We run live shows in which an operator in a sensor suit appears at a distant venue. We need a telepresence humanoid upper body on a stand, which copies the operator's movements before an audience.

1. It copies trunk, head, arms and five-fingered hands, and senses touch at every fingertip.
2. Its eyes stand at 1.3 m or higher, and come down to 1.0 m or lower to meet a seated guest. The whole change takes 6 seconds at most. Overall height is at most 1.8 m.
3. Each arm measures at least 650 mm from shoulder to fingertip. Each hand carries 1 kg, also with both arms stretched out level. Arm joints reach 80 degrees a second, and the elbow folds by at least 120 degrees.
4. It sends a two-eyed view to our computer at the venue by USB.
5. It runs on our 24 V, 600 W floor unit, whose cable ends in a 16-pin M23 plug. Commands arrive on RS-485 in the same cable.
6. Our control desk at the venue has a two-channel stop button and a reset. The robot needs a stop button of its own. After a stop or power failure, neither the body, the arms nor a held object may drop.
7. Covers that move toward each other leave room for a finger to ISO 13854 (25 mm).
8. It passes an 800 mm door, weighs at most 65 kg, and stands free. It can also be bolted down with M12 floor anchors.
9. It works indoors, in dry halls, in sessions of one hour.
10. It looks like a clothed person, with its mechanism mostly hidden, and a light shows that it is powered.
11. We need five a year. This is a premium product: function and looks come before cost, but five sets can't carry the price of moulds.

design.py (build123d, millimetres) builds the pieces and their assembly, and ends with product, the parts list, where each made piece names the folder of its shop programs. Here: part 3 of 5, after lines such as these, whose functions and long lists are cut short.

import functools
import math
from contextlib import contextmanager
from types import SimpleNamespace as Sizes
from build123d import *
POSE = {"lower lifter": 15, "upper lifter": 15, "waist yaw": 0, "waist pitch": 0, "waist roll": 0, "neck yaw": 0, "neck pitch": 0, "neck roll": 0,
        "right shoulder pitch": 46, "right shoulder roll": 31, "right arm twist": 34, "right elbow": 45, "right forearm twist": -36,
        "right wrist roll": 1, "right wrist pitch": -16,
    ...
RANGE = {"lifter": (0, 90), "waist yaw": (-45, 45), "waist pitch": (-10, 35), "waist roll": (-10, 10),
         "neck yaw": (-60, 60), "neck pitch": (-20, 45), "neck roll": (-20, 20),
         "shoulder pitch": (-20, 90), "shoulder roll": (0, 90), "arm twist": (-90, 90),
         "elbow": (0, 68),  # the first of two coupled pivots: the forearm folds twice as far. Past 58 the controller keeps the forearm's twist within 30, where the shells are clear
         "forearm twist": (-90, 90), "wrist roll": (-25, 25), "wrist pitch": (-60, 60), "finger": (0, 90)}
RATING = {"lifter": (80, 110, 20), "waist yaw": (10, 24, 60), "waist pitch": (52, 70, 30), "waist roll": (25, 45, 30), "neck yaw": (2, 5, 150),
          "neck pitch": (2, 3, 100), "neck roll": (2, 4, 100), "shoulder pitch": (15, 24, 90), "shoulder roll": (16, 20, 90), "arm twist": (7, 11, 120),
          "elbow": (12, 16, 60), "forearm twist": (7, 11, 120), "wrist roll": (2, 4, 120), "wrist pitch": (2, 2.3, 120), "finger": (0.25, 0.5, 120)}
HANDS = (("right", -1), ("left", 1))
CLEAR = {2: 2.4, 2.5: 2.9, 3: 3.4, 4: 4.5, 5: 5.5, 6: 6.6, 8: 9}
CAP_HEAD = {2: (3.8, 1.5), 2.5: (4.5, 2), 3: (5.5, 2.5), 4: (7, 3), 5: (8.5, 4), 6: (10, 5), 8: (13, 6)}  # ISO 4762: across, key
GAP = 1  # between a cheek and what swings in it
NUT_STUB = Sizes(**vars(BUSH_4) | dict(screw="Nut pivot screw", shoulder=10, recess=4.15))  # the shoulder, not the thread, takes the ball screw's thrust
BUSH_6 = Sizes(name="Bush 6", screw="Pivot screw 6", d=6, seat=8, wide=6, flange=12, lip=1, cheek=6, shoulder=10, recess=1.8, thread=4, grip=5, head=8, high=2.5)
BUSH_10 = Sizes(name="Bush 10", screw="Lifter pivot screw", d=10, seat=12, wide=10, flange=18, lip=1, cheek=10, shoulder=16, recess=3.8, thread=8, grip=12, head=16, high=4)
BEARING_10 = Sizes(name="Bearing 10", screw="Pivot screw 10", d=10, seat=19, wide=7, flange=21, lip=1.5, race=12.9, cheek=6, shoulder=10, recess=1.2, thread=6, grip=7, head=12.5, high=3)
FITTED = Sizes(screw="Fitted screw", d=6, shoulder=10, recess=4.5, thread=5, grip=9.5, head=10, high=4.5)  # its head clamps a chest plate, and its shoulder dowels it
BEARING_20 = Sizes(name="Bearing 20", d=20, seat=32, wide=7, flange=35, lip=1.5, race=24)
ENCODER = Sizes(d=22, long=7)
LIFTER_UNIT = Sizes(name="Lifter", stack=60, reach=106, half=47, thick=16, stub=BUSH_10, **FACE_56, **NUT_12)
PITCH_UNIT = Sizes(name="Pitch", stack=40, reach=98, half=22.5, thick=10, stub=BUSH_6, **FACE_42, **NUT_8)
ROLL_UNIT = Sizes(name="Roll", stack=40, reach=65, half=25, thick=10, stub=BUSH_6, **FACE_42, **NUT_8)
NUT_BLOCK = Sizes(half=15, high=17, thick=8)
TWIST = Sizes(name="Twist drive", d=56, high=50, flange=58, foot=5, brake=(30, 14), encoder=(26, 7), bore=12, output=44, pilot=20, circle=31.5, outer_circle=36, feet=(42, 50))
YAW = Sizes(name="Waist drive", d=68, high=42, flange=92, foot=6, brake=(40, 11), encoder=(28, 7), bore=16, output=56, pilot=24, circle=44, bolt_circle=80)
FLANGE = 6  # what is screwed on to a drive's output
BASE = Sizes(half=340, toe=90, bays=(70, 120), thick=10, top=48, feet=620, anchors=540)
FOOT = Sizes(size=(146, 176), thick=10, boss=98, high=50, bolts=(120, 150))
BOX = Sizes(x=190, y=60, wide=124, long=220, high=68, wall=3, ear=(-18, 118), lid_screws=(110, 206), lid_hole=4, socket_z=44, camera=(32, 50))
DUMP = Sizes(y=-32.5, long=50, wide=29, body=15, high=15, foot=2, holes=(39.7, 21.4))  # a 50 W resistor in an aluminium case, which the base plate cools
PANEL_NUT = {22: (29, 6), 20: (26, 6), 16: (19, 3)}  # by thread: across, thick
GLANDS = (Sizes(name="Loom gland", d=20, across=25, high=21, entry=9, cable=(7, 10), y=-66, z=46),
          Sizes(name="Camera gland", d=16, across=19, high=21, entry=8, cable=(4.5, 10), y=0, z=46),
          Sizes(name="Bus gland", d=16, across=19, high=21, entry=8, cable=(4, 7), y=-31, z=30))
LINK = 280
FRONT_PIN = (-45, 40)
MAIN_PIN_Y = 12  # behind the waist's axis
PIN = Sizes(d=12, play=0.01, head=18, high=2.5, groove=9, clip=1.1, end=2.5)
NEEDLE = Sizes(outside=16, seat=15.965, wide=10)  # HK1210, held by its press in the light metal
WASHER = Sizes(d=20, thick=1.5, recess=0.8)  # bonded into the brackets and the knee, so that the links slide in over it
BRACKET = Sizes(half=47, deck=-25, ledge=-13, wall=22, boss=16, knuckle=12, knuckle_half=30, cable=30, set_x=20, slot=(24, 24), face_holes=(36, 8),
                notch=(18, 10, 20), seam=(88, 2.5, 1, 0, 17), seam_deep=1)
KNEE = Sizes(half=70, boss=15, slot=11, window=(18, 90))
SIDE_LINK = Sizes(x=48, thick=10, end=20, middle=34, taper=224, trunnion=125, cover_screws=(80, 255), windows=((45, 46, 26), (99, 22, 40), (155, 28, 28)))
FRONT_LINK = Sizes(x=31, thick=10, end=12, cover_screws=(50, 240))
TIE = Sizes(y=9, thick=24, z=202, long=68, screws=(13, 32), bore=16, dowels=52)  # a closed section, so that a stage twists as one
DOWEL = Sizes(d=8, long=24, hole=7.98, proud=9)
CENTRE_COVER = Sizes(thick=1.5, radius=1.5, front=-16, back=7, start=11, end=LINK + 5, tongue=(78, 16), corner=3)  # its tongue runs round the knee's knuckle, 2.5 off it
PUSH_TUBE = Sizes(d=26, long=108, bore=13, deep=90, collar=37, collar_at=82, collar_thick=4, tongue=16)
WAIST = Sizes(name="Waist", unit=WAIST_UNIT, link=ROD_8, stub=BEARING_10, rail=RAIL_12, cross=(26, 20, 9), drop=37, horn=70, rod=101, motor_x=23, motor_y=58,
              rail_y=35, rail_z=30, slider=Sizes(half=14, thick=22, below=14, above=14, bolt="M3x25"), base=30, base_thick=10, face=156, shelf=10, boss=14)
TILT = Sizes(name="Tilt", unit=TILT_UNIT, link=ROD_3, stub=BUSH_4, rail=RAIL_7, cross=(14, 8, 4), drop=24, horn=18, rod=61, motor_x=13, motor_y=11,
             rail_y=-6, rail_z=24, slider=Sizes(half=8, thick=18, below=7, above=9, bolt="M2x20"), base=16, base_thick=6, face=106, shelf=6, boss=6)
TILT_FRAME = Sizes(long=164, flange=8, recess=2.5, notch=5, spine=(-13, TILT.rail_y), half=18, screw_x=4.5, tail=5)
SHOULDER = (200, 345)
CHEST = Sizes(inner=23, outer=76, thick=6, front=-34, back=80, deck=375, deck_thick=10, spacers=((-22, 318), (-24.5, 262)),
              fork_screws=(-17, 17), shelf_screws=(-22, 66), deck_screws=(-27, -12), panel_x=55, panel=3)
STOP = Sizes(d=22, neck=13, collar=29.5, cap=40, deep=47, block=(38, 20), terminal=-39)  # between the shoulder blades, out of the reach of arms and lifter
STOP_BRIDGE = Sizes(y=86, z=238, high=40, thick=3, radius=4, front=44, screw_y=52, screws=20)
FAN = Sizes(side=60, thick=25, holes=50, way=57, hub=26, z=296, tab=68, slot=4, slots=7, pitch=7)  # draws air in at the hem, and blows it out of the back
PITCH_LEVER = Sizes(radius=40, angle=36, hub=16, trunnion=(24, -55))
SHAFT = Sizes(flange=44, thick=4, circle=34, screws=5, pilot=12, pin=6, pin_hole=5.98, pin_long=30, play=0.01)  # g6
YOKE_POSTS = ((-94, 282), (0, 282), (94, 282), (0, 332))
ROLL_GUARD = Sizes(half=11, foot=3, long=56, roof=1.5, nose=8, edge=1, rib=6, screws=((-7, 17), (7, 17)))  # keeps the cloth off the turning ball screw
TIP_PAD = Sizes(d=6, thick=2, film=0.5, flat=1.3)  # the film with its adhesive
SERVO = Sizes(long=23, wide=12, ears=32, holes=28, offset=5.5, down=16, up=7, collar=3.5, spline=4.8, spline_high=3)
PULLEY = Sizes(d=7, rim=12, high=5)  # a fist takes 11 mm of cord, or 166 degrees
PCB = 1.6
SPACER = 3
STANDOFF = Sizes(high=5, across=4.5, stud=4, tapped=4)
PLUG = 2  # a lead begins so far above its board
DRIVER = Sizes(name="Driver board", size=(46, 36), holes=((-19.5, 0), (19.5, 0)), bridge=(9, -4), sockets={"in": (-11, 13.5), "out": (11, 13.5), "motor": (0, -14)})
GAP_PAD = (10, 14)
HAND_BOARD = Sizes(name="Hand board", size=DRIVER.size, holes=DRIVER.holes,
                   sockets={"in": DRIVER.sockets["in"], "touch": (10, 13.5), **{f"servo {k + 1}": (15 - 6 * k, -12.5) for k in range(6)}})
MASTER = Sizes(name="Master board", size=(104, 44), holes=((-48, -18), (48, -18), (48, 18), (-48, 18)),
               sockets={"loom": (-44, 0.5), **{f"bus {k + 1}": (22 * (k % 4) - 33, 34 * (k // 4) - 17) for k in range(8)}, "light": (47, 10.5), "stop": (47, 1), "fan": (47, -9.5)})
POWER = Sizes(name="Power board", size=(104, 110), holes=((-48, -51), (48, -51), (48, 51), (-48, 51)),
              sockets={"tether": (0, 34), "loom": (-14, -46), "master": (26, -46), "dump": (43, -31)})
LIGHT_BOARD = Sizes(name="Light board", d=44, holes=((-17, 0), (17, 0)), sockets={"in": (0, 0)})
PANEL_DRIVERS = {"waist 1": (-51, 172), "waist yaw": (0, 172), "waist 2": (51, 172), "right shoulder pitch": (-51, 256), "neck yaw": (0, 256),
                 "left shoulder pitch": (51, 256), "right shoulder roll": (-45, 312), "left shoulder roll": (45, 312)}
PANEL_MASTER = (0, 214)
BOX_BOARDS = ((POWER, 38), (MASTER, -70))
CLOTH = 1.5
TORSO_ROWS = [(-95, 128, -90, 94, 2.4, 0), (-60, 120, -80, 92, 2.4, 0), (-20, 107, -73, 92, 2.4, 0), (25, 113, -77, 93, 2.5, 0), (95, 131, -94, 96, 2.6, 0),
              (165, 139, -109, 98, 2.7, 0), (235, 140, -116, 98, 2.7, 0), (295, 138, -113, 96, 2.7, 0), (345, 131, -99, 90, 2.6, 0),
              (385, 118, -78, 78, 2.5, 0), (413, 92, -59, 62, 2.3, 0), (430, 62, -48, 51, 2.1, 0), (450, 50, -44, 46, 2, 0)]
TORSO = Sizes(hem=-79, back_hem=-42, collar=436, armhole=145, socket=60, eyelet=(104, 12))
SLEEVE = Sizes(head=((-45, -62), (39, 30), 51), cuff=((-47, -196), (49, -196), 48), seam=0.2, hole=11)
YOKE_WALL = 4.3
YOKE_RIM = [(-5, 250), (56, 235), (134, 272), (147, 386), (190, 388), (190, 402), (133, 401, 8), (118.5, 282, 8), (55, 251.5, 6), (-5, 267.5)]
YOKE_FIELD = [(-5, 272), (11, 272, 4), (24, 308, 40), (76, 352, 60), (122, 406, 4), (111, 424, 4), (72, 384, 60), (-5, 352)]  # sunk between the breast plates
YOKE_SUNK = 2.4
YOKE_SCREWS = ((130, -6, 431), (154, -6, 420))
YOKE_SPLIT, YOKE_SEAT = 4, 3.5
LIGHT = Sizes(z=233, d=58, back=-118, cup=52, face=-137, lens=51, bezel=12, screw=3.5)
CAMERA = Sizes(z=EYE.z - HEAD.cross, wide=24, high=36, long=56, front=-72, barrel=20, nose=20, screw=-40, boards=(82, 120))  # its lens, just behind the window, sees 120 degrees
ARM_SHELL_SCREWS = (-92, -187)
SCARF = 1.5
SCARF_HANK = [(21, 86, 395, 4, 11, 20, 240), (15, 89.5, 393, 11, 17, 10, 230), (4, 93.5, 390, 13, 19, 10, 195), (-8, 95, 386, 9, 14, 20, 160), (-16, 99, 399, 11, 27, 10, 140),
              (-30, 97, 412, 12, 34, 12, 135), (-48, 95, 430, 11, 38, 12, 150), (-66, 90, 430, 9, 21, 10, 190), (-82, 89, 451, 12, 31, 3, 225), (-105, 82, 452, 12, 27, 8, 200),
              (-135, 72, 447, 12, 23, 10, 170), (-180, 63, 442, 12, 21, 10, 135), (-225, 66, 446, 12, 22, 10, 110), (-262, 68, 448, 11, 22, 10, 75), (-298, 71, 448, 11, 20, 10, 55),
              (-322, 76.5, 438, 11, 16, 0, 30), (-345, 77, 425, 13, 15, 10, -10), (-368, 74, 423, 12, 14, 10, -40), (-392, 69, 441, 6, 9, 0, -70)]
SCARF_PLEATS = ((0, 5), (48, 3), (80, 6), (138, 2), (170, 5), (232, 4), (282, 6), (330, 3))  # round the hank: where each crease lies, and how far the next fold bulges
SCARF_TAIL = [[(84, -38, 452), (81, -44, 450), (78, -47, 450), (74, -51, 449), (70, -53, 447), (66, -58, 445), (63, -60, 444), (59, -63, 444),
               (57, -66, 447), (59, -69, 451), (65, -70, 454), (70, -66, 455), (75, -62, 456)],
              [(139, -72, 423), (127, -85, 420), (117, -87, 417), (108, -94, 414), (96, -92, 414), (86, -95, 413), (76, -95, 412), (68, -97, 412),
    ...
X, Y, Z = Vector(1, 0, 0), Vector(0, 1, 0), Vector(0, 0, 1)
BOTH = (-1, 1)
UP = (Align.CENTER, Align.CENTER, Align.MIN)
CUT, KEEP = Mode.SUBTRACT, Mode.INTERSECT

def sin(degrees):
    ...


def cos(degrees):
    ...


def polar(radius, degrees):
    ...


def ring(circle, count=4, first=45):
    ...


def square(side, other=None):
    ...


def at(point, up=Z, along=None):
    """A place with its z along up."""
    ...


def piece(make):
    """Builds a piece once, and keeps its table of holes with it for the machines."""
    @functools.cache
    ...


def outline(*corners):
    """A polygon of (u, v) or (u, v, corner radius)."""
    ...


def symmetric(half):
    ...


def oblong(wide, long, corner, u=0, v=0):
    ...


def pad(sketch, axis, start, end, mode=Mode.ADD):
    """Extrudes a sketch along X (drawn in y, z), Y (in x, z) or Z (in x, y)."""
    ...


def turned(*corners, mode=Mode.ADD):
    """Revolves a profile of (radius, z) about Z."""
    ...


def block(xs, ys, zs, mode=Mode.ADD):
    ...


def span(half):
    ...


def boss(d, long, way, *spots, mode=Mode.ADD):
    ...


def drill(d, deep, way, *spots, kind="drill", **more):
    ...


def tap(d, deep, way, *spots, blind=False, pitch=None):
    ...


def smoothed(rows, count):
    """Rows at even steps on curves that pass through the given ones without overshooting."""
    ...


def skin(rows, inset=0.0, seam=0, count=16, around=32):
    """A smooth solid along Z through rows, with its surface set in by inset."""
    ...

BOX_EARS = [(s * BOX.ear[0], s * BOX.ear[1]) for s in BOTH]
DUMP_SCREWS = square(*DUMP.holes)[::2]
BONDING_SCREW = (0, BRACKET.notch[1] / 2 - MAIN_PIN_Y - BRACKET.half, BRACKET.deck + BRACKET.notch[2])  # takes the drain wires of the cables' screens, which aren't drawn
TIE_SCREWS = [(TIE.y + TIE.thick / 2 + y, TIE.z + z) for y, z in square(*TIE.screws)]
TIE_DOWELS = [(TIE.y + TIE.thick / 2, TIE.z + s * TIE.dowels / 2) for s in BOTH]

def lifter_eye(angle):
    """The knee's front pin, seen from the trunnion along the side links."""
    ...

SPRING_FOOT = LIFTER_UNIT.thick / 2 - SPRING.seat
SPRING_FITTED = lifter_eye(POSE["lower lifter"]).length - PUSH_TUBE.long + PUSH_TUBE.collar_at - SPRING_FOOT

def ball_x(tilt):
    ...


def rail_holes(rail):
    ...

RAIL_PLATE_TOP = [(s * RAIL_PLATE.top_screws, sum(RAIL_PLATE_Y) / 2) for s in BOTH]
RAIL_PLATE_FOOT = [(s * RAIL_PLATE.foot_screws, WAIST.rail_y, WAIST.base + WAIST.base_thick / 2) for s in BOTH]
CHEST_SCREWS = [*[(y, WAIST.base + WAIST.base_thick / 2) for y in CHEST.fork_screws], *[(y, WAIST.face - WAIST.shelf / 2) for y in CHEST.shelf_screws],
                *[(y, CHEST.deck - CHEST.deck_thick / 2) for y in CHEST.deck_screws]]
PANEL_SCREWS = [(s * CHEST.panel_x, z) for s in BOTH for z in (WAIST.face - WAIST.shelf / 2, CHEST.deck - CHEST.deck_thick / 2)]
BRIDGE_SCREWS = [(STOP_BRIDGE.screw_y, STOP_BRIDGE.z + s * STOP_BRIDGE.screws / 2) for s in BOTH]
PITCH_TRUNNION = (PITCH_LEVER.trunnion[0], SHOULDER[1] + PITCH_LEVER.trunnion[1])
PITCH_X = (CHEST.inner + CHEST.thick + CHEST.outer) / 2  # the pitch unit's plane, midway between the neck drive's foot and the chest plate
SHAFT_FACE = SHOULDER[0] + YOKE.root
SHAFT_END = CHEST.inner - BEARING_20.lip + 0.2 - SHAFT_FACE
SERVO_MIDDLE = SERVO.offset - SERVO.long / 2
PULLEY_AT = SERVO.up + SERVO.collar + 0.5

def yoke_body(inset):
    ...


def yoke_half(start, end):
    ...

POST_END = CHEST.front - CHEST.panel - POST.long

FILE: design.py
@piece
def make_yoke_front():
    with BuildPart() as field:
        for shape in (YOKE_FIELD, YOKE_RIM):
            pad(outline(*shape), Y, -150, 0)
        add(yoke_body(YOKE_SUNK), mode=CUT)
    with BuildPart() as bosses:
        boss(12, 60, -Y, *[(x, POST_END, z) for x, z in YOKE_POSTS if x >= 0])
        boss(10, 20, Z, *YOKE_SCREWS)
        block((0, 14), (-150, LIGHT.back), (LIGHT.z + 20, LIGHT.z + 38))
        add(yoke_body(YOKE_WALL - 1), mode=KEEP)
    with BuildPart() as p:
        yoke_half(-150, YOKE_SPLIT)
        add(field.part, mode=CUT)
        add(bosses.part)
        split(bisect_by=Plane.YZ)
        mirror(about=Plane.YZ)
        centre = Vector(0, LIGHT.back, LIGHT.z)
        boss(LIGHT.d + 0.8, 30, -Y, (0, LIGHT.face + LIGHT.bezel + 0.3, LIGHT.z), mode=CUT)
        boss(LIGHT.cup, LIGHT.back - LIGHT.face - 5, -Y, centre)
        boss(LIGHT.cup - 5, 20, -Y, centre - Y * 2, mode=CUT)
        boss(5.5, 3.5, -Y, *[centre + (x, -2, 0) for x, _ in LIGHT_BOARD.holes])
        drill(1.7, 5.5, -Y, *[centre + (x, 0, 0) for x, _ in LIGHT_BOARD.holes])
        drill(7, 2, -Y, centre)
        drill(5, 8, -Y, *[(x, POST_END, z) for x, z in YOKE_POSTS])
        drill(3.2, YOKE_SEAT, Z, *[(s * x, y, z) for x, y, z in YOKE_SCREWS for s in BOTH])
        drill(6.4, 20, Z, *[(s * x, y, z + YOKE_SEAT) for x, y, z in YOKE_SCREWS for s in BOTH])
    return p.part


@piece
def make_yoke_back():
    with BuildPart() as tabs:
        for x, y, z in YOKE_SCREWS:
            pad(outline((y - 5, z - 6), (YOKE_SPLIT + 8, z - 6, 3), (YOKE_SPLIT + 8, z + 20), (YOKE_SPLIT + 2, z + 20), (YOKE_SPLIT + 2, z), (y - 5, z)), X, x - 4, x + 4)
        add(yoke_body(YOKE_WALL - 1), mode=KEEP)
    with BuildPart() as p:
        yoke_half(YOKE_SPLIT + 0.4, 150)
        block((0, 200), (0, 150), (0, 325), CUT)
        add(tabs.part)
        drill(2.3, 6, -Z, *YOKE_SCREWS)
        mirror(about=Plane.YZ)
    return p.part


def bezel_profile():
    r, seat = LIGHT.d / 2, LIGHT.cup / 2 + 0.25
    return [(seat, 0), (r, 0), (r, LIGHT.bezel - 2), (r - 2, LIGHT.bezel), (LIGHT.lens / 2 - 1, LIGHT.bezel), (LIGHT.lens / 2 - 1, LIGHT.bezel - 2), (seat, LIGHT.bezel - 2)]


@piece
def make_light_bezel():
    with BuildPart() as p:
        turned(*bezel_profile())
        tap(2.5, (LIGHT.d - LIGHT.cup) / 2, Y, (0, -LIGHT.d / 2, LIGHT.screw))
    return p.part


@piece
def make_light_lens():
    with BuildPart() as p:
        Cylinder(LIGHT.lens / 2, 3, align=UP)
    return p.part


# ======== Cloth ========
@functools.cache
def torso_body(inset, side):
    with BuildPart() as p:
        add(skin(TORSO_ROWS, inset, 90 - 90 * side, 26))
        boss(2 * (TORSO.socket - inset), 2 * TORSO.armhole + 20 + inset, X, (-TORSO.armhole - 10 - inset / 2, 0, SHOULDER[1]))
    return p.part


def torso_panel(side):
    with BuildPart() as p:
        add(torso_body(0, side))
        hem = TORSO.hem if side < 0 else TORSO.back_hem  # the lifter folds up under the back
        block(span(TORSO.armhole), (0, side * 200), (hem, TORSO.collar), KEEP)
        add(torso_body(CLOTH, side), mode=CUT)
        if side < 0:
            drill(14, 50, Y, *[(x, -130, z) for x, z in YOKE_POSTS])
            drill(8, 50, Y, (0, -130, LIGHT.z))
        else:
            drill(STOP.cap + 2, 30, -Y, (0, 110, STOP_BRIDGE.z))
            drill(FAN.way - 1, 30, -Y, (0, 110, FAN.z))
            drill(12, 60, -Z, *[(s * TORSO.eyelet[0], TORSO.eyelet[1], TORSO.collar) for s in BOTH])
    return p.part


@piece
def make_torso_front():
    return torso_panel(-1)


@piece
def make_torso_back():
    return torso_panel(1)


def shoulder_frames(hand):
    """The yoke's, the roll hinge's and the upper arm's frame, from the shoulder's centre."""
    s = dict(HANDS)[hand]
    outward = Rot(0, 0, 90 - 90 * s)
    yoke = Rot(-POSE[f"{hand} shoulder pitch"], 0, 0) * outward
    hinge = yoke * Rot(0, -POSE[f"{hand} shoulder roll"], 0)
    return yoke, hinge, hinge * Rot(0, 0, -s * POSE[f"{hand} arm twist"])


def seam_ring(sizes, frame=Location()):
    """A seam's centre, and its half axes toward the armpit and across."""
    armpit, outside = (point(frame, x, 0, z) for x, z in sizes[:2])
    return (armpit + outside) / 2, (armpit - outside) / 2, heading(frame, Y) * sizes[2]


def ruling(seams, angle):
    """The straight line on which flat cloth runs from one seam to the next, and the cloth's normal along it; angle 0 is the armpit."""
    (centre, u, v), (far, p, q) = seams
    start, along = centre + u * cos(angle) + v * sin(angle), v * cos(angle) - u * sin(angle)
    across = along.cross(far - start)
    middle = math.degrees(math.atan2(-across.dot(p), across.dot(q)))
    spread = math.degrees(math.acos(-along.dot(p.cross(q)) / math.hypot(across.dot(p), across.dot(q))))
    turn = max(middle - spread, middle + spread, key=lambda a: cos(a - angle))
    end = far + p * cos(turn) + q * sin(turn)
    return start, end, along.cross(end - start).normalized()


def cloth_panel(seams):
    """A panel that is cut flat, and closed by a seam under the arm."""
    sections, steps = [], 24
    for k in range(steps + 1):
        start, end, normal = ruling(seams, SLEEVE.seam / 2 + (360 - SLEEVE.seam) * k / steps)
        half = normal * CLOTH / 2
        sections.append(Wire.make_polygon([start + half, end + half, end - half, start - half]))
    add(Solid.make_loft(sections))


def shoulder_seams(hand):
    (yoke, _, arm), x, r = shoulder_frames(hand), TORSO.armhole - SHOULDER[0], TORSO.socket - CLOTH / 2
    return seam_ring(((x, -r), (x, r), r)), seam_ring(SLEEVE.head, yoke.inverse() * arm)


def sleeve_seams():
    return seam_ring(SLEEVE.head), seam_ring(SLEEVE.cuff)


def shoulder_panel(hand):
    """Four-way stretch jersey, sewn to the torso and to the sleeve. The armhole's seam is left open under the arm, so that the arm can rise."""
    with BuildPart() as p:
        cloth_panel(shoulder_seams(hand))
    return p.part


@piece
def make_left_shoulder_panel():
    return shoulder_panel("left")


@piece
def make_right_shoulder_panel():
    return shoulder_panel("right")


@piece
def make_arm_sleeve():
    with BuildPart() as p:
        cloth_panel(sleeve_seams())
        boss(SLEEVE.hole, 2 * TORSO.socket, X, *[(-TORSO.socket, 0, z) for z in ARM_SHELL_SCREWS], mode=CUT)
    return p.part


@piece
def make_scarf_collar():
    sections, ends = [], [start for start, _ in SCARF_PLEATS[1:]] + [360]
    for angle, reach, height, thick, high, lean, twist in smoothed(SCARF_HANK, 84):
        def spot(way, out):
            return (thick + out) * cos(way + twist), 0, (high + out) * sin(way + twist)

        folds = [Edge.make_bezier(spot(start, -thick / 5), spot((start + end) / 2, bulge * thick / 8), spot(end, -thick / 5)) for (start, bulge), end in zip(SCARF_PLEATS, ends)]
        sections.append(Rot(0, 0, angle - 90) * Pos(reach, 0, height) * Rot(0, -lean, 0) * Wire(folds))
    with BuildPart() as p:
        add(Solid.make_loft(sections, ruled=True), clean=False)
    return p.part


@piece
def make_scarf_tail():
    with BuildPart() as p:
        thicken(Shell.make_loft([Wire([Edge.make_spline(list(map(Vector, row)), parameters=list(range(len(row))))]) for row in SCARF_TAIL]).face(), SCARF)
    return p.part

# ======== Boards ========
def bare_board(kind):
    with BuildPart() as p:
        if kind is LIGHT_BOARD:
            Cylinder(kind.d / 2, PCB, align=UP)
        else:
            pad(oblong(*kind.size, 2), Z, 0, PCB)
        boss(2.7, PCB, Z, *kind.holes, mode=CUT)
    return p.part


@piece
def make_driver_board():
    return bare_board(DRIVER)


@piece
def make_hand_board():
    return bare_board(HAND_BOARD)


@piece
def make_master_board():
    return bare_board(MASTER)


@piece
def make_power_board():
    return bare_board(POWER)


@piece
def make_light_board():
    return bare_board(LIGHT_BOARD)


# ======== Bought parts ========
def key_socket(across, deep, top):
    with BuildSketch() as hexagon:
        RegularPolygon(across / 2, 6, major_radius=False)
    pad(hexagon.sketch, Z, top - deep, top, CUT)


def hexagon(across, start, end):
    with BuildSketch() as sketch:
        RegularPolygon(across / 2, 6, major_radius=False)
    pad(sketch.sketch, Z, start, end)


def make_cap_screw(d, long):
    head, key = CAP_HEAD[d]
    with BuildPart() as p:
        turned((0, -long), (d / 2, -long), (d / 2, 0), (head / 2, 0), (head / 2, d), (0, d))
        key_socket(key, 0.55 * d, d)
    return p.part


def make_button_screw(d, long):
    with BuildPart() as p:
        turned((0, -long), (d / 2, -long), (d / 2, 0), (0.95 * d, 0), (0.95 * d, 0.12 * d), (0.75 * d, 0.38 * d), (0.42 * d, 0.55 * d), (0, 0.55 * d))
        key_socket(0.5 * d + 0.5, 0.33 * d, 0.55 * d)
    return p.part


def make_tapping_screw(d, long):
    with BuildPart() as p:
        turned((0, -long), (0.1 * d, -long), (d / 2, 0.8 * d - long), (d / 2, 0), (0.95 * d, 0), (0.95 * d, 0.48 * d), (0.63 * d, 0.83 * d), (0, 0.83 * d))
        key_socket(0.7 * d, 0.4 * d, 0.83 * d)
    return p.part


def make_set_screw(d, long):
    with BuildPart() as p:
        boss(d, long, -Z, (0, 0, 0))
        key_socket(d / 2, d / 2, 0)
    return p.part


def make_pivot_screw(stub):
    s = stub
    with BuildPart() as p:
        turned((0, -s.shoulder - s.grip), (s.thread / 2, -s.shoulder - s.grip), (s.thread / 2, -s.shoulder), (s.d / 2 - 0.005, -s.shoulder), (s.d / 2 - 0.005, 0),
               (s.head / 2, 0), (s.head / 2, s.high), (0, s.high))
        key_socket(s.d / 2, s.high - 0.5, s.high)
    return p.part


def make_ring(bore, outside, start, end):
    with BuildPart() as p:
        turned((bore / 2, start), (outside / 2, start), (outside / 2, end), (bore / 2, end))
    return p.part


def make_nut(d, across, high):
    with BuildPart() as p:
        hexagon(across, 0, high)
        boss(d, high, Z, (0, 0, 0), mode=CUT)
    return p.part


def make_flanged(stub):
    """A flanged bush, or a flanged bearing's outer ring; z = 0 is under the flange."""
    s = stub
    bore = s.race + 0.4 if hasattr(s, "race") else s.d + 0.04
    with BuildPart() as p:
        turned((bore / 2, s.lip - s.wide), (s.seat / 2, s.lip - s.wide), (s.seat / 2, 0), (s.flange / 2, 0), (s.flange / 2, s.lip), (bore / 2, s.lip))
    return p.part


def make_inner_ring(stub):
    return make_ring(stub.d, stub.race, stub.lip - stub.wide, stub.lip)


def make_clip():
    with BuildPart() as p:
        turned((PIN.groove / 2, 0), (9.25, 0), (9.25, PIN.clip), (PIN.groove / 2, PIN.clip))
        block((0, 10), span(3.7), (0, PIN.clip), CUT)
    return p.part


def make_pin(d, start, end):
    with BuildPart() as p:
        boss(d, end - start, Z, (0, 0, start))
        chamfer(p.edges().filter_by(GeomType.CIRCLE), 0.08 * d)
    return p.part


def make_motor(unit):
    u = unit
    with BuildPart() as p:
        block(span(u.side / 2), span(u.side / 2), (-u.stack, 0))
        chamfer(p.edges().filter_by(Axis.Z), (u.side - u.square) / 3)
        boss(*u.brake, -Z, (0, 0, -u.stack))
        boss(min(ENCODER.d, u.brake[0]), ENCODER.long, -Z, (0, 0, -u.stack - u.brake[1]))
        boss(u.pilot, u.boss, Z, (0, 0, 0))
        boss(u.screw + 0.1, u.stack, -Z, (0, 0, u.boss), mode=CUT)
        boss(u.thread, u.deep, -Z, *square(u.square), mode=CUT)
        block(span(6), (-u.side / 2, 4 - u.side / 2), (2 - u.stack, 7 - u.stack), CUT)  # socket for the lead
    return p.part


def make_ball_screw(unit):
    with BuildPart() as p:
        boss(unit.screw, unit.reach + unit.stack - unit.boss - 0.1, -Z, (0, 0, unit.reach))
        chamfer(p.edges().group_by(Axis.Z)[-1], 0.5)
    return p.part


def make_ball_nut(unit):
    u, bore = unit, unit.screw / 2 + 0.05
    with BuildPart() as p:
        turned((bore, -u.nut_long), (u.nut / 2, -u.nut_long), (u.nut / 2, 0), (u.nose / 2, 0), (u.nose / 2, u.nose_long), (bore, u.nose_long))
    return p.part


def drive_feet(drive):
    return square(*TWIST.feet) if drive is TWIST else ring(YAW.bolt_circle, 6, 0)


def output_threads(drive):
    return ring(drive.circle) + (ring(TWIST.outer_circle, 4, 0) if drive is TWIST else [])


def make_drive_case(drive):
    d = drive
    with BuildPart() as p:
        if d is TWIST:
            pad(oblong(d.flange, d.flange, 5), Z, 0, d.foot)
        else:
            Cylinder(d.flange / 2, d.foot, align=UP)
        Cylinder(d.d / 2, d.high - 2, align=UP)
        boss(*d.brake, -Z, (0, 0, 0))
        boss(*d.encoder, -Z, (0, 0, -d.brake[1]))
        boss(d.output + 0.1, 12, -Z, (0, 0, d.high), mode=CUT)
        boss(d.bore, d.high + d.brake[1] + d.encoder[1], -Z, (0, 0, d.high), mode=CUT)
        fillet(p.edges().group_by(Axis.Z)[0].sort_by(SortBy.RADIUS)[0], 2)
        boss(CLEAR[4 if d is TWIST else 6], d.foot, Z, *drive_feet(d), mode=CUT)
        block(span(6), (-d.d / 2, 4 - d.d / 2), (12, 17), CUT)  # socket for the lead
    return p.part


def make_drive_output(drive):
    d = drive
    with BuildPart() as p:
        turned((d.bore / 2, d.high - 11.9), (d.output / 2, d.high - 11.9), (d.output / 2, d.high), (d.pilot / 2 - 0.01, d.high), (d.pilot / 2 - 0.01, d.high + 1.5),
               (d.pilot / 2 - 0.5, d.high + 2), (d.bore / 2, d.high + 2))
        boss(4, 8, -Z, *[(x, y, d.high) for x, y in output_threads(d)], mode=CUT)
    return p.part


def make_ball_link(link):
    k = link
    with BuildPart() as p:
        boss(k.ring, k.wide, X, (-k.wide / 2, 0, 0))
        turned((0, k.ball / 2), (k.wide / 2 - 0.2, k.ball / 2), (k.shank / 2, k.ring / 2 + 2), (k.shank / 2, k.long), (0, k.long))
        Sphere(k.ball / 2 + 0.03, rotation=(0, 90, 0), mode=CUT)
        boss(k.thread, k.tapped, -Z, (0, 0, k.long), mode=CUT)
    return p.part


def make_link_ball(link):
    k, collar = link, link.thread / 6
    with BuildPart() as p:
        Sphere(k.ball / 2)
        Cylinder(k.neck / 2, 2 * k.stand)
        boss(k.collar, collar, Z, (0, 0, -k.stand), (0, 0, k.stand - collar))
        Cylinder(k.thread / 2 + 0.02, 2 * k.stand, mode=CUT)
    return p.part


def make_rail(rail):
    r = rail
    with BuildPart() as p:
        block(span(r.wide / 2), (0, r.high), (0, r.long))
        boss(r.wide / 5, r.long, Z, *[(s * r.wide / 2, 0.7 * r.high, 0) for s in BOTH], mode=CUT)
        for d, deep in ((r.hole, r.high), r.head):
            boss(d, deep, -Y, *[(0, r.high, z) for z in rail_holes(r)], mode=CUT)
    return p.part


def make_carriage(rail):
    r, (wide, long) = rail, rail.carriage
    with BuildPart() as p:
        block(span(wide / 2), (r.under, r.top), span(long / 2))
        block(span(r.wide / 2 + 0.05), (0, r.high + 0.05), span(long / 2), CUT)
        boss(r.wide / 5 - 0.1, long, Z, *[(s * r.wide / 2, 0.7 * r.high, -long / 2) for s in BOTH])  # its two rows of balls
        boss(r.thread, r.deep, -Y, *[(x, r.top, z) for x, z in square(*r.screws)], mode=CUT)
    return p.part


def make_servo_case():
    s = SERVO
    with BuildPart() as p:
        block((s.offset - s.long, s.offset), span(s.wide / 2), (-s.down, s.up))
        block((SERVO_MIDDLE - s.ears / 2, SERVO_MIDDLE + s.ears / 2), span(s.wide / 2), (0, 2))
        boss(10, s.collar, Z, (0, 0, s.up))
        boss(s.spline + 0.1, 8, -Z, (0, 0, s.up + s.collar), mode=CUT)
        boss(2.4, 2, Z, *[(SERVO_MIDDLE + k * s.holes / 2, 0, 0) for k in BOTH], mode=CUT)
    return p.part


SPLINE_TOP = SERVO.up + SERVO.collar + SERVO.spline_high


def make_servo_output():
    with BuildPart() as p:
        boss(SERVO.spline, SERVO.spline_high + 7.9, -Z, (0, 0, SPLINE_TOP))
        boss(2, 5, -Z, (0, 0, SPLINE_TOP), mode=CUT)
    return p.part


def make_pulley():
    core, rim, high, socket = PULLEY.d / 2, PULLEY.rim / 2, PULLEY.high, SPLINE_TOP - PULLEY_AT
    with BuildPart() as p:  # the socket is splined like the servo's output
        turned((SERVO.spline / 2, socket), (SERVO.spline / 2, 0), (rim, 0), (rim, 1.5), (core, 1.5), (core, high - 1.5), (rim, high - 1.5), (rim, high),
               (CLEAR[2] / 2, high), (CLEAR[2] / 2, socket))
        boss(1, 1.5, -Z, ((core + rim) / 2, 0, high), mode=CUT)  # the cord is knotted through here
    return p.part


def make_camera():
    c = CAMERA
    with BuildPart() as p:
        pad(oblong(c.wide, c.high, 8), Y, c.front, c.front + c.long)
        boss(c.barrel, c.nose, -Y, (0, c.front, 0))
        boss(c.barrel - 8, 0.5, Y, (0, c.front - c.nose, 0), mode=CUT)
        boss(4, 7, Z, (0, c.screw, -c.high / 2), mode=CUT)
    return p.part


def make_standoff(d, across, long, stud, tapped):
    with BuildPart() as p:
        hexagon(across, 0, long)
        boss(d, stud, Z, (0, 0, long))
        boss(d, tapped, Z, (0, 0, 0), mode=CUT)
    return p.part


def make_levelling_foot():
    with BuildPart() as p:
        turned((0, 0), (20, 0), (20, 3.6), (9, 14), (5, 14), (5, BASE.top), (0, BASE.top))  # the stud is cut off flush with the plate
        hexagon(13, 18, 24)
    return p.part


def make_stop_button():
    with BuildPart() as p:
        turned((0, -STOP.neck), (STOP.d / 2, -STOP.neck), (STOP.d / 2, 0), (STOP.collar / 2, 0), (STOP.collar / 2, 11), (9, 11), (9, 20), (STOP.cap / 2, 20), (STOP.cap / 2, 39, 9.5), (0, 39))
    return p.part


def make_stop_contact():
    s, (long, wide) = STOP, STOP.block
    with BuildPart() as p:
        pad(oblong(s.collar, s.collar, 2), Z, -s.neck - 6, -s.neck)
        block(span(long / 2), span(wide / 2), (-s.deep, -s.neck))
        with Locations(*[(t * long / 2, 0, s.terminal) for t in BOTH]):
            Box(12, 4.5, 4.5, mode=CUT)
    return p.part


def make_fan():
    f = FAN
    with BuildPart() as p:  # frame, hub and struts, without the blades
        pad(oblong(f.side, f.side, 4), Z, 0, f.thick)
        boss(f.way, f.thick, Z, (0, 0, 0), mode=CUT)
        boss(f.hub, f.thick - 2, Z, (0, 0, 0))
        with PolarLocations(0, 2, angular_range=180):
            Box(f.side, 3, 3, align=UP)
        boss(CLEAR[4], f.thick, Z, *square(f.holes), mode=CUT)
    return p.part


def make_dump_resistor():
    d = DUMP
    with BuildPart() as p:
        pad(symmetric([(d.wide / 2, 0), (d.wide / 2, d.foot), (d.body / 2, d.foot), (d.body / 2, d.high, 2)]), X, *span(d.long / 2))
        boss(CLEAR[3], d.foot, Z, *DUMP_SCREWS, mode=CUT)
    return p.part


def make_gap_pad():
    with BuildPart() as p:  # as squeezed
        Box(*GAP_PAD, STANDOFF.high, align=UP)
    return p.part


def make_gland(gland):
    g, bore = gland, gland.cable[1] / 2
    with BuildPart() as p:
        hexagon(g.across, 0, 5.5)
        turned((0, -g.entry), (g.d / 2, -g.entry), (g.d / 2, 9), (g.across / 2, 9), (g.across / 2, g.high, 3), (0, g.high))
        boss(2 * bore, g.entry + g.high, Z, (0, 0, -g.entry), mode=CUT)
    return p.part


def make_tether_socket():
    with BuildPart() as p:
        hexagon(25, 0, 4)
        turned((0, -10), (10, -10), (10, 4), (11.5, 4), (11.5, 20), (0, 20))
        boss(19, 12, -Z, (0, 0, 20), mode=CUT)
        boss(14, 4, Z, (0, 0, -10), mode=CUT)
    return p.part


def make_camera_socket():
    with BuildPart() as p:
        turned((0, -15), (8, -15), (8, 0), (10, 0), (10, 4), (6, 4), (6, -5), (4.2, -5), (4.2, 3.5), (0, 3.5))
    return p.part


def make_cable_bush():
    with BuildPart() as p:
        turned((YAW.bore / 2 - 0.5, -3.5, 1), (YAW.pilot / 2, -3.5), (YAW.pilot / 2, 0), (YAW.pilot / 2 + 2, 0), (YAW.pilot / 2 + 2, 1.5), (YAW.bore / 2 - 0.5, 1.5, 1.5))
    return p.part


def make_touch_sensor():
    with BuildPart() as p:
        Cylinder(TIP_PAD.d / 2, TIP_PAD.film, align=UP)
    return p.part


# ======== Putting it together ========
PLACES, BODIES, STEPS = {}, {"base": []}, [[]]
JOINS, JOINTS, LOOPS, COUPLES, DRIVES, SPRINGS, SLINGS, STOPS, TOOLS, CABLES = [], [], [], [], [], [], [], [], [], []
FRAME, SOCKET = {"base": Location()}, {}


def point(frame, *xyz):
    return (frame * Pos(*xyz)).position


def heading(frame, way):
    return (point(frame, way) - frame.position).normalized()


def listed(vector):
    return [round(v, 5) for v in vector]


def copy(name, body, place):
    PLACES.setdefault(name, []).append(place)
    BODIES.setdefault(body, []).append(f"{name}-{len(PLACES[name])}")
    return BODIES[body][-1]


def step(copies, frame, way=Z, travel=40):
    """way: where they come from, or a list of moves from their place outward."""
    if isinstance(way, list):
        route = {"path": [listed(point(frame, move) - frame.position) for move in way]}
    else:
        route = {"from": listed(heading(frame, way)), "travel": travel}
    STEPS[-1].append({"put": copies, **(route if STEPS[-1] else {})})
    return copies


def put(name, body, place, way=Z, travel=40):
    return step([copy(name, body, place)], place, way, travel)[0]


def fit(name, body, frame, way, *spots, travel=25):
    """Screws, inserts or spacers that all come from one way."""
    return step([copy(name, body, frame * at(spot, way)) for spot in spots], frame, way, travel)


def join(how, host, *copies):
    JOINS.extend([c, host, how] for c in copies)


@contextmanager
def bench(name, frame, way=Z, travel=80):
    """What is built aside first, and then goes on as one."""
    STEPS.append([])
    yield
    steps = STEPS.pop()
    STEPS[-1].append({"group": name, "steps": steps})
    step(["@" + name], frame, way, travel)


def joint(name, on, moves, frame, axis, limits=None, kind="hinge"):
    JOINTS.append({"name": name, "type": kind, "on": on, "moves": moves, "at": listed(frame.position), "axis": listed(heading(frame, axis)),
                   **({"range": limits} if limits else {})})
    FRAME.setdefault(moves, frame)


def limits_of(name):
    return next((RANGE[kind] for kind in RANGE if name.endswith(kind)), RANGE["finger"])


def axis_joint(name, on, moves, frame, axis):
    joint(name, on, moves, frame, axis, [end - POSE[name] for end in limits_of(name)])


def sweep(name, measure):
    """The range of what follows an axis, from the pose, rounded outward to hundredths."""
    low, high = limits_of(name)
    values = [round(100 * (measure(angle) - measure(POSE[name])), 3) for angle in range(low, high + 1)] + [-0.1, 0.1]
    return [math.floor(min(values)) / 100, math.ceil(max(values)) / 100]


def loop(first, second, frame, axis, **more):
    LOOPS.append({"between": [first, second], "at": listed(frame.position), "axis": listed(heading(frame, axis)), **more})


def drive(name, by, **more):
    rated, peak, speed = next((RATING[kind] for kind in RATING if name.endswith(kind)), RATING["finger"])
    DRIVES.append({"joint": name, "by": by, "rated": rated, "peak": peak, "speed": speed, **more})


def seat(stub, fork, outer, inner, place):
    """Presses a flanged bush or bearing into a cheek."""
    rings = [copy(stub.name, outer, place)] + ([copy(stub.name + " inner ring", inner, place)] if hasattr(stub, "race") else [])
    join("press", fork, step(rings, place, Z, 12)[0])
    return rings


def pivots(stub, forks, outer, inner, frame, axis, half):
    """Bearings in both cheeks, and the shoulder screws that go through them into what swings between."""
    for s, fork in zip(BOTH, forks if isinstance(forks, list) else [forks] * 2):
        place = frame * at(axis * (s * (half + GAP + stub.cheek)), axis * s)
        seat(stub, fork, outer, inner, place)
        head = place * Pos(0, 0, stub.shoulder - stub.recess - GAP - stub.cheek)
        if stub is BEARING_10:
            with bench(f"shimmed screw {len(PLACES[stub.name])}", head, Z, 30):
                join("glue", put(stub.screw, inner, head), put("Shim", inner, head, -Z, 20))
        else:
            put(stub.screw, inner, head, Z, 30)


def board(name, kind, body, place, printed=False):
    """A board on screwed-in standoffs, or on printed bosses."""
    place = place * Pos(0, 0, SPACER if printed else STANDOFF.high)
    if not printed:
        step([copy("Board spacer", body, place * at((x, y, 0), -Z)) for x, y in kind.holes], place, Z, 12)
    put(kind.name, body, place, Z, 15)
    fit("Tapping screw 2.2" if printed else "Screw M2.5x5", body, place, Z, *[(x, y, PCB) for x, y in kind.holes], travel=12)
    SOCKET.update({f"{name} {socket}": (body, place * Pos(*spot, PCB + PLUG)) for socket, spot in kind.sockets.items()})


def cooled_driver(name, body, place, metal):
    """A driver whose bridge gives its heat through a gap pad to the metal that carries it."""
    join("glue", metal, put("Gap pad", body, place * Pos(*DRIVER.bridge, 0), Z, 12))
    board(name, DRIVER, body, place)


def screw_motor(unit, name, body, slider, face, nut_at, stroke):
    """Bolts on a motor with its ball screw and nut; face: z along the screw."""
    motor, screw, nut = step([copy(f"{unit.name} motor", body, face), copy(f"{unit.name} ball screw", f"{name} rotor", face),
                              copy(f"{unit.name} ball nut", slider, face * Pos(0, 0, nut_at))], face, -Z, unit.reach + 5)
    fit(f"Screw {unit.bolt}", body, face, Z, *[(x, y, unit.under) for x, y in square(unit.square)], travel=18)
    SOCKET[name] = body, face * at((0, 3 - unit.side / 2, 4.5 - unit.stack), -Y)
    joint(f"{name} stroke", body, slider, face * Pos(0, 0, nut_at), Z, stroke, "slide")
    joint(f"{name} screw", body, f"{name} rotor", face, Z)
    COUPLES.append({"follows": f"{name} screw", "drive": f"{name} stroke", "ratio": -360 / unit.lead, "between": [screw, nut], "unit": True})
    return [motor, screw]


def swinging_unit(unit, name, parent, lever, frame, eye, way):
    """A screw unit on a trunnion at frame's origin; eye(angle) is where its far pivot lies in frame's y and z."""
    def lean(angle):
        return math.degrees(math.atan2(-eye(angle).Y, eye(angle).Z))

    body, slider, reach = f"{name} motor", f"{name} nut", eye(POSE[name]).length
    place = frame * Rot(lean(POSE[name]), 0, 0)
    far = place * Pos(0, 0, reach)
    joint(f"{name} trunnion", parent, body, place, X, sweep(name, lean))
    with bench(f"{name} unit", frame, way, 90):
        put("Shoulder trunnion" if unit is ROLL_UNIT else f"{unit.name} trunnion", body, place)
        nut_at = reach + unit.thick / 2 - (PUSH_TUBE.long if unit is LIFTER_UNIT else NUT_BLOCK.thick / 2)
        face = place * Pos(0, 0, -unit.thick / 2) * Rot(0, 0, 0 if unit is ROLL_UNIT else 180)
        drive(name, screw_motor(unit, name, body, slider, face, nut_at, sweep(name, lambda a: eye(a).length)), brake=True)
        if unit is LIFTER_UNIT:
            spring = put("Lifter spring", slider, place * Pos(0, 0, SPRING_FOOT), Z, 120)
            put("Push tube", slider, far * Pos(0, 0, -PUSH_TUBE.long), Z, 100)
            SPRINGS.append({"copy": spring, "from": [body, listed(point(place, 0, 0, SPRING_FOOT))], "to": [slider, listed(point(place, 0, 0, SPRING_FOOT + SPRING_FITTED))]})
        else:
            put("Nut block", slider, far, Z, unit.reach)
        if unit is ROLL_UNIT:
            guard = place * Pos(0, 0, unit.thick / 2)
            put("Roll screw guard", body, guard)
            fit("Button screw M3x8", body, guard, Z, *[(x, y, ROLL_GUARD.foot) for x, y in ROLL_GUARD.screws])
    loop(slider, lever, far, X)
    return far


def rotary(unit, name, case, output, place, turn):
    """Bolts a rotary drive down by its foot; its output stands turned by turn."""
    parts = step([copy(unit.name, case, place), copy(unit.name + " output", output, place * Rot(0, 0, turn))], place)
    drive(name, parts, brake=True)
    SOCKET[name] = case, place * at((0, 3 - unit.d / 2, 14.5), -Y)
    fit("Screw M4x12" if unit is TWIST else "Screw M6x16", case, place, Z, *[(x, y, unit.foot) for x, y in drive_feet(unit)], travel=unit.high + 3)


def flange_screws(unit, body, frame, z):
    fit("Screw M4x12", body, frame, Z, *[(x, y, z + FLANGE) for x, y in ring(unit.circle)], travel=14)


def panel_fitting(name, thread, place, body="base", wall=BOX.wall):
    """Goes through a wall, with its nut behind."""
    put(name, body, place, Z, 30)
    put(f"Panel nut M{thread}", body, place * Pos(0, 0, -wall - PANEL_NUT[thread][1]), -Z, 13)
    return place


def build_base():
    top = Pos(0, 0, BASE.top)
    put("Base plate", "base", Pos(0, 0, BASE.top - BASE.thick))
    for k, (x, y) in enumerate(square(BASE.feet)):
        with bench(f"foot {k + 1}", top, -Z, 20):
            put("Levelling foot", "base", Pos(x, y, 0))
            put("Nut M10", "base", Pos(x, y, BASE.top - BASE.thick - 5))
    box = top * Pos(BOX.x, BOX.y, 0)
    dump = box * Pos(0, DUMP.y, 0)
    put("Dump resistor", "base", dump)
    fit("Screw M3x8", "base", dump, Z, *[(x, y, DUMP.foot) for x, y in DUMP_SCREWS])
    SOCKET["dump"] = "base", dump * at((DUMP.long / 2, 0, DUMP.high / 2), X)
    for name, (kind, along) in zip(("power", "lower master"), BOX_BOARDS):
        board(name, kind, "base", box * Pos(0, along, 0))
    with bench("switch box", box):
        walls = put("Switch box", "base", box)
        join("press", walls, *fit("Insert M3", "base", box, Z, *[(x, y, BOX.high) for x, y in square(*BOX.lid_screws)]))
        for gland in GLANDS:
            panel_fitting(gland.name, gland.d, box * at((-BOX.wide / 2, gland.y, gland.z), -X))
        for hand, s in HANDS:
            SOCKET[f"{hand} video"] = "base", panel_fitting("Camera socket", 16, box * at((s * BOX.camera[0], BOX.long / 2, BOX.camera[1]), Y)) * at((0, 0, -15), -Z)
        SOCKET["tether socket"] = "base", panel_fitting("Tether socket", 20, box * at((0, BOX.long / 2, BOX.socket_z), Y)) * at((0, 0, -6), -Z)
    fit("Screw M4x12", "base", box, Z, *[(x, y, 5) for x, y in BOX_EARS])
    put("Switch box lid", "base", box * Pos(0, 0, BOX.high))  # once the plugs and fuses are in
    fit("Button screw M3x8", "base", box, Z, *[(x, y, BOX.high + BOX.wall) for x, y in square(*BOX.lid_screws)])


def thrust_washers(bracket, body, *ends):
    """A washer in each recess at the stage ends that a bracket carries."""
    for end in ends:
        for s in BOTH:
            join("glue", bracket, *fit("Thrust washer", body, end, X * s, (s * (BRACKET.half - WASHER.recess), 0, 0), (s * (BRACKET.knuckle_half - WASHER.recess), *FRONT_PIN)))


def end_bracket(body, place):
    thrust_washers(put("End bracket", body, place), body, place)
    fit("Screw M4x12", body, place, -Z, BONDING_SCREW)


def lifter_pin(name, body, frame, half, way):
    """A pin through two links and their bracket, with a clip, and a set screw that keeps it from turning."""
    put(name, body, frame * at(X * -half, X), -Z, 2 * half + 10)
    put("Pin clip", body, frame * at(X * (half + 0.25), X), -X, 15)
    fit("Set screw M5", body, frame, way, X * BRACKET.set_x + way * (PIN.d / 2 + 6))


def build_stage(name, end, end_body):
    """A parallelogram between an end bracket and the knee."""
    lower, angle = end_body == "base", POSE[name]
    side, front = f"{name} links", f"{name} parallels"
    link, bars = end * Rot(-angle, 0, 0), end * Pos(0, *FRONT_PIN) * Rot(-angle, 0, 0)
    FRAME[side] = link
    with bench(side, link, Z if lower else -Z):
        tie = link * at((0, TIE.y, TIE.z), Y)
        tie_copy = put("Tie plate", side, tie)
        for s in BOTH:
            join("press", tie_copy, *fit("Dowel", side, link, X * s, *[(s * (SIDE_LINK.x + DOWEL.proud - DOWEL.long), *spot) for spot in TIE_DOWELS]))
        cooled_driver(name, side, tie * Pos(0, 0, TIE.thick), tie_copy)
        plates = []
        for s in BOTH:
            plates.append(put("Side link", side, link * Pos(s * (SIDE_LINK.x + SIDE_LINK.thick / 2), 0, 0), X * s))
            fit("Screw M6x25", side, link, X * s, *[(s * (SIDE_LINK.x + SIDE_LINK.thick), *spot) for spot in TIE_SCREWS], travel=30)
            join("press", plates[-1], *fit("Needle bearing", side, link, X * s, *[(s * SIDE_LINK.x, 0, z) for z in (0, LINK)]))
        swing = link * Pos(0, 0, SIDE_LINK.trunnion)
        eye = swinging_unit(LIFTER_UNIT, name, side, "knee", swing, lifter_eye, -Y)
        join("press", BODIES[f"{name} nut"][-1], *fit("Needle bearing", f"{name} nut", eye, X, (-NEEDLE.wide / 2, 0, 0)))
        pivots(BUSH_10, plates, side, f"{name} motor", swing, X, LIFTER_UNIT.half)
    FRAME[front] = bars
    for hand, s in HANDS:
        with bench(f"{front}, {hand}", bars, -Y, 60):
            bar = put("Parallel link", front, bars * Pos(s * (FRONT_LINK.x + FRONT_LINK.thick / 2), 0, 0))
            join("press", bar, *fit("Needle bearing", front, bars, X * s, *[(s * FRONT_LINK.x, 0, z) for z in (0, LINK)]))
    limits, far = [limit - angle for limit in RANGE["lifter"]], Pos(0, 0, LINK)
    if lower:
        joint(name, "base", side, link, -X, limits)
        joint("lower knee pin", side, "knee", link * far, X, limits)
        joint("lower front pin", "base", front, bars, -X, limits)
        loop(front, "knee", bars * far, X)
    else:
        joint(name, "knee", side, link * far, -X, limits)
        joint("hip pin", side, end_body, link, X, limits)
        joint("upper front pin", "knee", front, bars * far, -X, limits)
        loop(front, end_body, bars, X)


def stage_pins(body, frame):
    lifter_pin("Front pin", body, frame * Pos(0, *FRONT_PIN), FRONT_LINK.x + FRONT_LINK.thick, -Y)
    lifter_pin("Main pin", body, frame, SIDE_LINK.x + SIDE_LINK.thick, Y)


def build_lifter():
    bottom = Pos(0, MAIN_PIN_Y, BASE.top + FOOT.high - BRACKET.deck)
    knee = FRAME["knee"] = bottom * Pos(0, LINK * sin(POSE["lower lifter"]), LINK * cos(POSE["lower lifter"]) + KNEE.half)
    top = FRAME["hip"] = knee * Pos(0, -LINK * sin(POSE["upper lifter"]), LINK * cos(POSE["upper lifter"]) + KNEE.half) * Rot(0, 180, 0)
    foot = Pos(0, 0, BASE.top)
    with bench("lifter foot", foot):
        end_bracket("base", bottom)
        put("Lifter foot", "base", foot, -Z)
        fit("Screw M6x50", "base", foot, -Z, *[(x, y, 10) for x, y in ring(YAW.bolt_circle, 6, 0)], travel=65)
    fit("Button screw M8x20", "base", foot, Z, *[(x, y, FOOT.thick) for x, y in square(*FOOT.bolts)])
    build_stage("lower lifter", bottom, "base")
    below, above = knee * Pos(0, 0, -KNEE.half), knee * Pos(0, 0, KNEE.half) * Rot(0, 180, 0)
    with bench("knee", knee, Z, 40):
        thrust_washers(put("Knee", "knee", knee), "knee", below, above)
    stage_pins("base", bottom)
    stage_pins("knee", below)
    build_stage("upper lifter", top, "hip")
    with bench("hip", top, -Z, 60):
        end_bracket("hip", top)
    stage_pins("knee", above)
    stage_pins("hip", top)
    for stage in ("lower", "upper"):
        body, front = f"{stage} lifter links", f"{stage} lifter parallels"
        put("Centre cover", front, FRAME[front], -Y)
        for s in BOTH:
            fit("Button screw M4x10", front, FRAME[front], X * s, *[(s * (FRONT_LINK.x + FRONT_LINK.thick + CENTRE_COVER.thick), 0, z) for z in FRONT_LINK.cover_screws], travel=12)
        for turn in (0, 180):
            place = FRAME[body] * Rot(0, 0, turn) * Pos(SIDE_LINK.x, 0, 0)
            put("Side cover", body, place, X)
            fit("Screw M4x12", body, place, X, *[(SIDE_LINK.thick + 4, 0, z) for z in SIDE_LINK.cover_screws], travel=55)
    return top * Pos(0, -MAIN_PIN_Y, BRACKET.deck) * Rot(0, 180, 0)


def rod_ends(tilt, s, fork):
    """A push rod's ball on the fork's horn, and its ball on the slider; fork: where the fork lies, seen from the motors' link."""
    x = s * ball_x(tilt)
    horn = point(fork, x, tilt.horn, 0)
    return horn, Vector(x, tilt.motor_y, horn.Z + math.sqrt(tilt.rod ** 2 - (horn.X - x) ** 2 - (horn.Y - tilt.motor_y) ** 2))


def twin_drive(tilt, name, body, frame, fork):
    """Two motors on their plate, with their sliders."""
    reach = [rod_ends(tilt, 1, Rot(0, -roll, 0) * Rot(-pitch, 0, 0))[1].Z for pitch in limits_of(f"{name} pitch") for roll in limits_of(f"{name} roll")]
    for k, s, axis, other in ((1, -1, "pitch", "roll"), (2, 1, "roll", "pitch")):
        z = rod_ends(tilt, s, frame.inverse() * fork)[1].Z
        face = frame * at((s * tilt.motor_x, tilt.motor_y, tilt.face), -Z, -X if tilt is WAIST else X)
        by = screw_motor(tilt.unit, f"{name} {k}", body, f"{name} slider {k}", face, tilt.face - z - tilt.slider.above, [round(z - max(reach), 1), round(z - min(reach), 1)])
        drive(f"{name} {axis}", by, brake=True, **{"with": f"{name} {other}"})
        put(f"{tilt.name} slider", f"{name} slider {k}", frame * Pos(s * tilt.motor_x, tilt.motor_y, z), -Z, tilt.unit.reach)


def guides(tilt, name, body, frame, fork, plate, way, mount=None):
    """The plate comes in with its two rails, and the sliders are screwed to their carriages. mount(plate) bolts on what needs the bare plate."""
    r, carriages = tilt.rail, {}
    with bench(f"{name} guides", frame, way, 50):
        carrier = put(plate, body, frame)
        if mount:
            mount(carrier)
        for k, s in ((1, -1), (2, 1)):
            foot, slider = frame * Pos(s * tilt.motor_x, tilt.rail_y, tilt.rail_z), f"{name} slider {k}"
            carriages[slider] = foot * Pos(0, 0, rod_ends(tilt, s, frame.inverse() * fork)[1].Z - tilt.rail_z)
            put(f"{tilt.name} rail", body, foot, Y)
            fit(f"Screw {r.bolt}", body, foot, Y, *[(0, r.high - r.head[1], z) for z in rail_holes(r)[::2]])
            put(f"{tilt.name} carriage", slider, carriages[slider], [Z * (r.long - 10), Y * 40])
    for slider, place in carriages.items():
        fit(f"Screw {tilt.slider.bolt}", slider, place, Y, *[(x, r.top + tilt.slider.thick, z) for x, z in square(*r.screws)], travel=30)
    return carrier


def push_rods(tilt, name, frame, fork, fork_body):
    """Hangs both rods on their sliders."""
    link = tilt.link
    for k, s in ((1, -1), (2, 1)):
        horn, stud = rod_ends(tilt, s, frame.inverse() * fork)
        body, slider, along = f"{name} rod {k}", f"{name} slider {k}", (horn - stud).normalized()
        across = X - along * along.X
        upper, lower = frame * at(stud, along, across), frame * at(horn, -along, across)
        ends = [(end, at(end.position, heading(host, X * s), heading(host, Y)), owner) for end, host, owner in ((upper, frame, slider), (lower, fork, fork_body))]
        with bench(body, frame, X * s, 15):
            put(f"{link.name} push rod", body, upper * Pos(0, 0, (tilt.rod + link.rod) / 2))
            for end, ball, owner in ends:
                put(f"Nut M{link.thread}", body, end * Pos(0, 0, link.long), -Z, 25)
                step([copy(f"{link.name} ball link", body, end), copy(f"{link.name} link ball", owner, ball)], end, -Z, 20)
        fit(f"Screw {link.bolt}", slider, frame, X * s, stud + X * (s * link.stand), travel=30)
        joint(f"{name} ball {k}", slider, body, upper, Z, [-link.swing, link.swing], "ball")
        loop(body, fork_body, lower, Z, type="ball")


def horn_screws(tilt, fork, body):
    for s in BOTH:
        fit(f"Screw {tilt.link.bolt}", body, fork, X * s, (s * (ball_x(tilt) + tilt.link.stand), tilt.horn, 0), travel=30)


def tilt_frames(name, fork):
    cross = fork * Rot(POSE[f"{name} pitch"], 0, 0)
    return cross, cross * Rot(0, POSE[f"{name} roll"], 0)

def build_chest_side(hand, s, chest):
    """A chest plate with its inner plate, and the shoulder's pitch shaft, lever and screw unit between them."""
    name, yoke = f"{hand} shoulder pitch", f"{hand} shoulder yoke"
    centre = chest * Pos(s * PITCH_X, 0, SHOULDER[1])
    lever = centre * Rot(PITCH_LEVER.angle - POSE[name], 0, 0)
    swing = chest * Pos(s * PITCH_X, *PITCH_TRUNNION)
    shaft = chest * Pos(0, 0, SHOULDER[1]) * Rot(PITCH_LEVER.angle - POSE[name], 0, 0) * at(X * (s * SHAFT_FACE), X * s, Z)
    with bench(f"{hand} chest side", chest, X * s, 80):
        lever_copy = put("Pitch lever", yoke, lever)
        eye = swinging_unit(PITCH_UNIT, name, "chest", yoke, swing,
                            lambda a: Vector(0, *polar(PITCH_LEVER.radius, PITCH_LEVER.angle - a)) - Vector(0, *PITCH_LEVER.trunnion), Y)
        pivots(NUT_STUB, lever_copy, yoke, f"{name} nut", eye, X, NUT_BLOCK.half)
        plates = {}
        for t, plate, x in ((s, "Chest plate", CHEST.outer), (-s, "Inner plate", CHEST.inner)):
            plates[t] = put(plate, "chest", chest * Pos(s * (x + CHEST.thick / 2), 0, 0), X * t)
            outside = PITCH_UNIT.half + GAP + CHEST.thick
            if t == s:
                fit("Chest spacer", "chest", chest, X * -s, *[(s * CHEST.outer, *spot) for spot in CHEST.spacers])
            fit(FITTED.screw, "chest", chest, X * t, *[(s * PITCH_X + t * outside, *spot) for spot in CHEST.spacers])
            seat(BEARING_20, plates[t], "chest", yoke, centre * at(X * (t * outside), X * t))
        pivots(BUSH_6, [plates[-1], plates[1]], "chest", f"{name} motor", swing, X, PITCH_UNIT.half)
        spindle = put("Shoulder shaft", yoke, shaft, Z, 90)
        join("press", put("Cross pin", yoke, lever * Pos(0, 0, -SHAFT.pin_long / 2)), spindle, lever_copy)
        put("Shaft cap", yoke, shaft * at((0, 0, SHAFT_END - 0.2), -Z), Z, 10)
        fit("Screw M4x12", yoke, shaft, -Z, (0, 0, SHAFT_END - 3.2))


def build_stop_button(chest):
    b = STOP_BRIDGE
    with bench("stop button", chest, Y):
        put("Stop bridge", "chest", chest)
        button = panel_fitting("Stop button", STOP.d, chest * at((0, b.y, b.z), Y, Z), "chest", b.thick)
        put("Stop contact", "chest", button, -Z, 60)
        fan = chest * at((0, b.y - b.thick, FAN.z), -Y)
        put("Fan", "chest", fan)
        fit("Screw M4x30", "chest", fan, Z, *[(x, y, FAN.thick) for x, y in square(FAN.holes)], travel=35)
    SOCKET["fan"] = "chest", fan * Pos(FAN.hub / 2 + 4, 2 - FAN.side / 2, FAN.thick)
    SOCKET.update({name: ("chest", button * at((s * (STOP.block[0] / 2 - 6), 0, STOP.terminal), X * s)) for name, s in (("stop feed", -1), ("stop return", 1))})
    for s in BOTH:
        fit("Button screw M4x10", "chest", chest, X * s, *[(s * (CHEST.outer + CHEST.thick + b.thick), *spot) for spot in BRIDGE_SCREWS])


def build_trunk(deck):
    fork = deck * Rot(0, 0, POSE["waist yaw"]) * Pos(0, 0, YAW.high + WAIST.drop)
    cross, chest = tilt_frames("waist", fork)
    FRAME["deck"] = deck
    axis_joint("waist yaw", "hip", "pelvis", fork * Pos(0, 0, -WAIST.drop - 6), Z)
    axis_joint("waist pitch", "pelvis", "waist cross", cross, X)
    axis_joint("waist roll", "waist cross", "chest", chest, Y)
    rotary(YAW, "waist yaw", "hip", "pelvis", deck, POSE["waist yaw"])
    hip_fork = put("Hip fork", "pelvis", fork)
    flange_screws(YAW, "pelvis", fork, -WAIST.drop)
    join("press", hip_fork, put("Cable bush", "pelvis", fork * Pos(0, 0, FLANGE - WAIST.drop)))
    put("Waist cross", "waist cross", cross)
    pivots(BEARING_10, hip_fork, "pelvis", "waist cross", cross, X, WAIST.cross[0])
    with bench("chest", chest):
        put("Motor shelf", "chest", chest * Pos(0, 0, WAIST.face))
        twin_drive(WAIST, "waist", "chest", chest, fork)
        guides(WAIST, "waist", "chest", chest, fork, "Rail plate", -Y)
        fit("Screw M4x20", "chest", chest, Z, *[(x, y, WAIST.face) for x, y in RAIL_PLATE_TOP])
        chest_fork = put("Chest fork", "chest", chest, -Z)
        push_rods(WAIST, "waist", chest, fork, "pelvis")
        for hand, s in HANDS:
            build_chest_side(hand, s, chest)
            if s < 0:
                put("Neck deck", "chest", chest * Pos(0, 0, CHEST.deck))
            fit(FITTED.screw, "chest", chest, X * s, *[(s * (CHEST.outer + CHEST.thick), *spot) for spot in CHEST_SCREWS])
        fit("Screw M4x16", "chest", chest, Y, *RAIL_PLATE_FOOT)
        panel = chest * at((0, CHEST.front, 0), -Y)
        panel_copy = put("Board panel", "chest", panel)
        fit("Screw M4x12", "chest", panel, Z, *[(*spot, CHEST.panel) for spot in PANEL_SCREWS])
        board("upper master", MASTER, "chest", panel * Pos(*PANEL_MASTER, CHEST.panel))
        for name, spot in PANEL_DRIVERS.items():
            cooled_driver(name, "chest", panel * Pos(*spot, CHEST.panel), panel_copy)
    pivots(BEARING_10, chest_fork, "chest", "waist cross", cross, Y, WAIST.cross[1])
    horn_screws(WAIST, fork, "pelvis")
    return chest


def tilt_unit(name, body, frame, fork, mount=None):
    """The frame and twin drive that the neck and both wrists share."""
    put("Tilt motor plate", body, frame * Pos(0, 0, TILT.face))
    twin_drive(TILT, name, body, frame, fork)
    carrier = guides(TILT, name, body, frame, fork, "Tilt frame", [Z * TILT_FRAME.tail, Y * -60], mount)
    fit("Screw M3x8", body, frame, -Y, *[(s * TILT_FRAME.screw_x, TILT_FRAME.spine[0] + 3.5, TILT.face - TILT.shelf / 2) for s in BOTH])
    return carrier
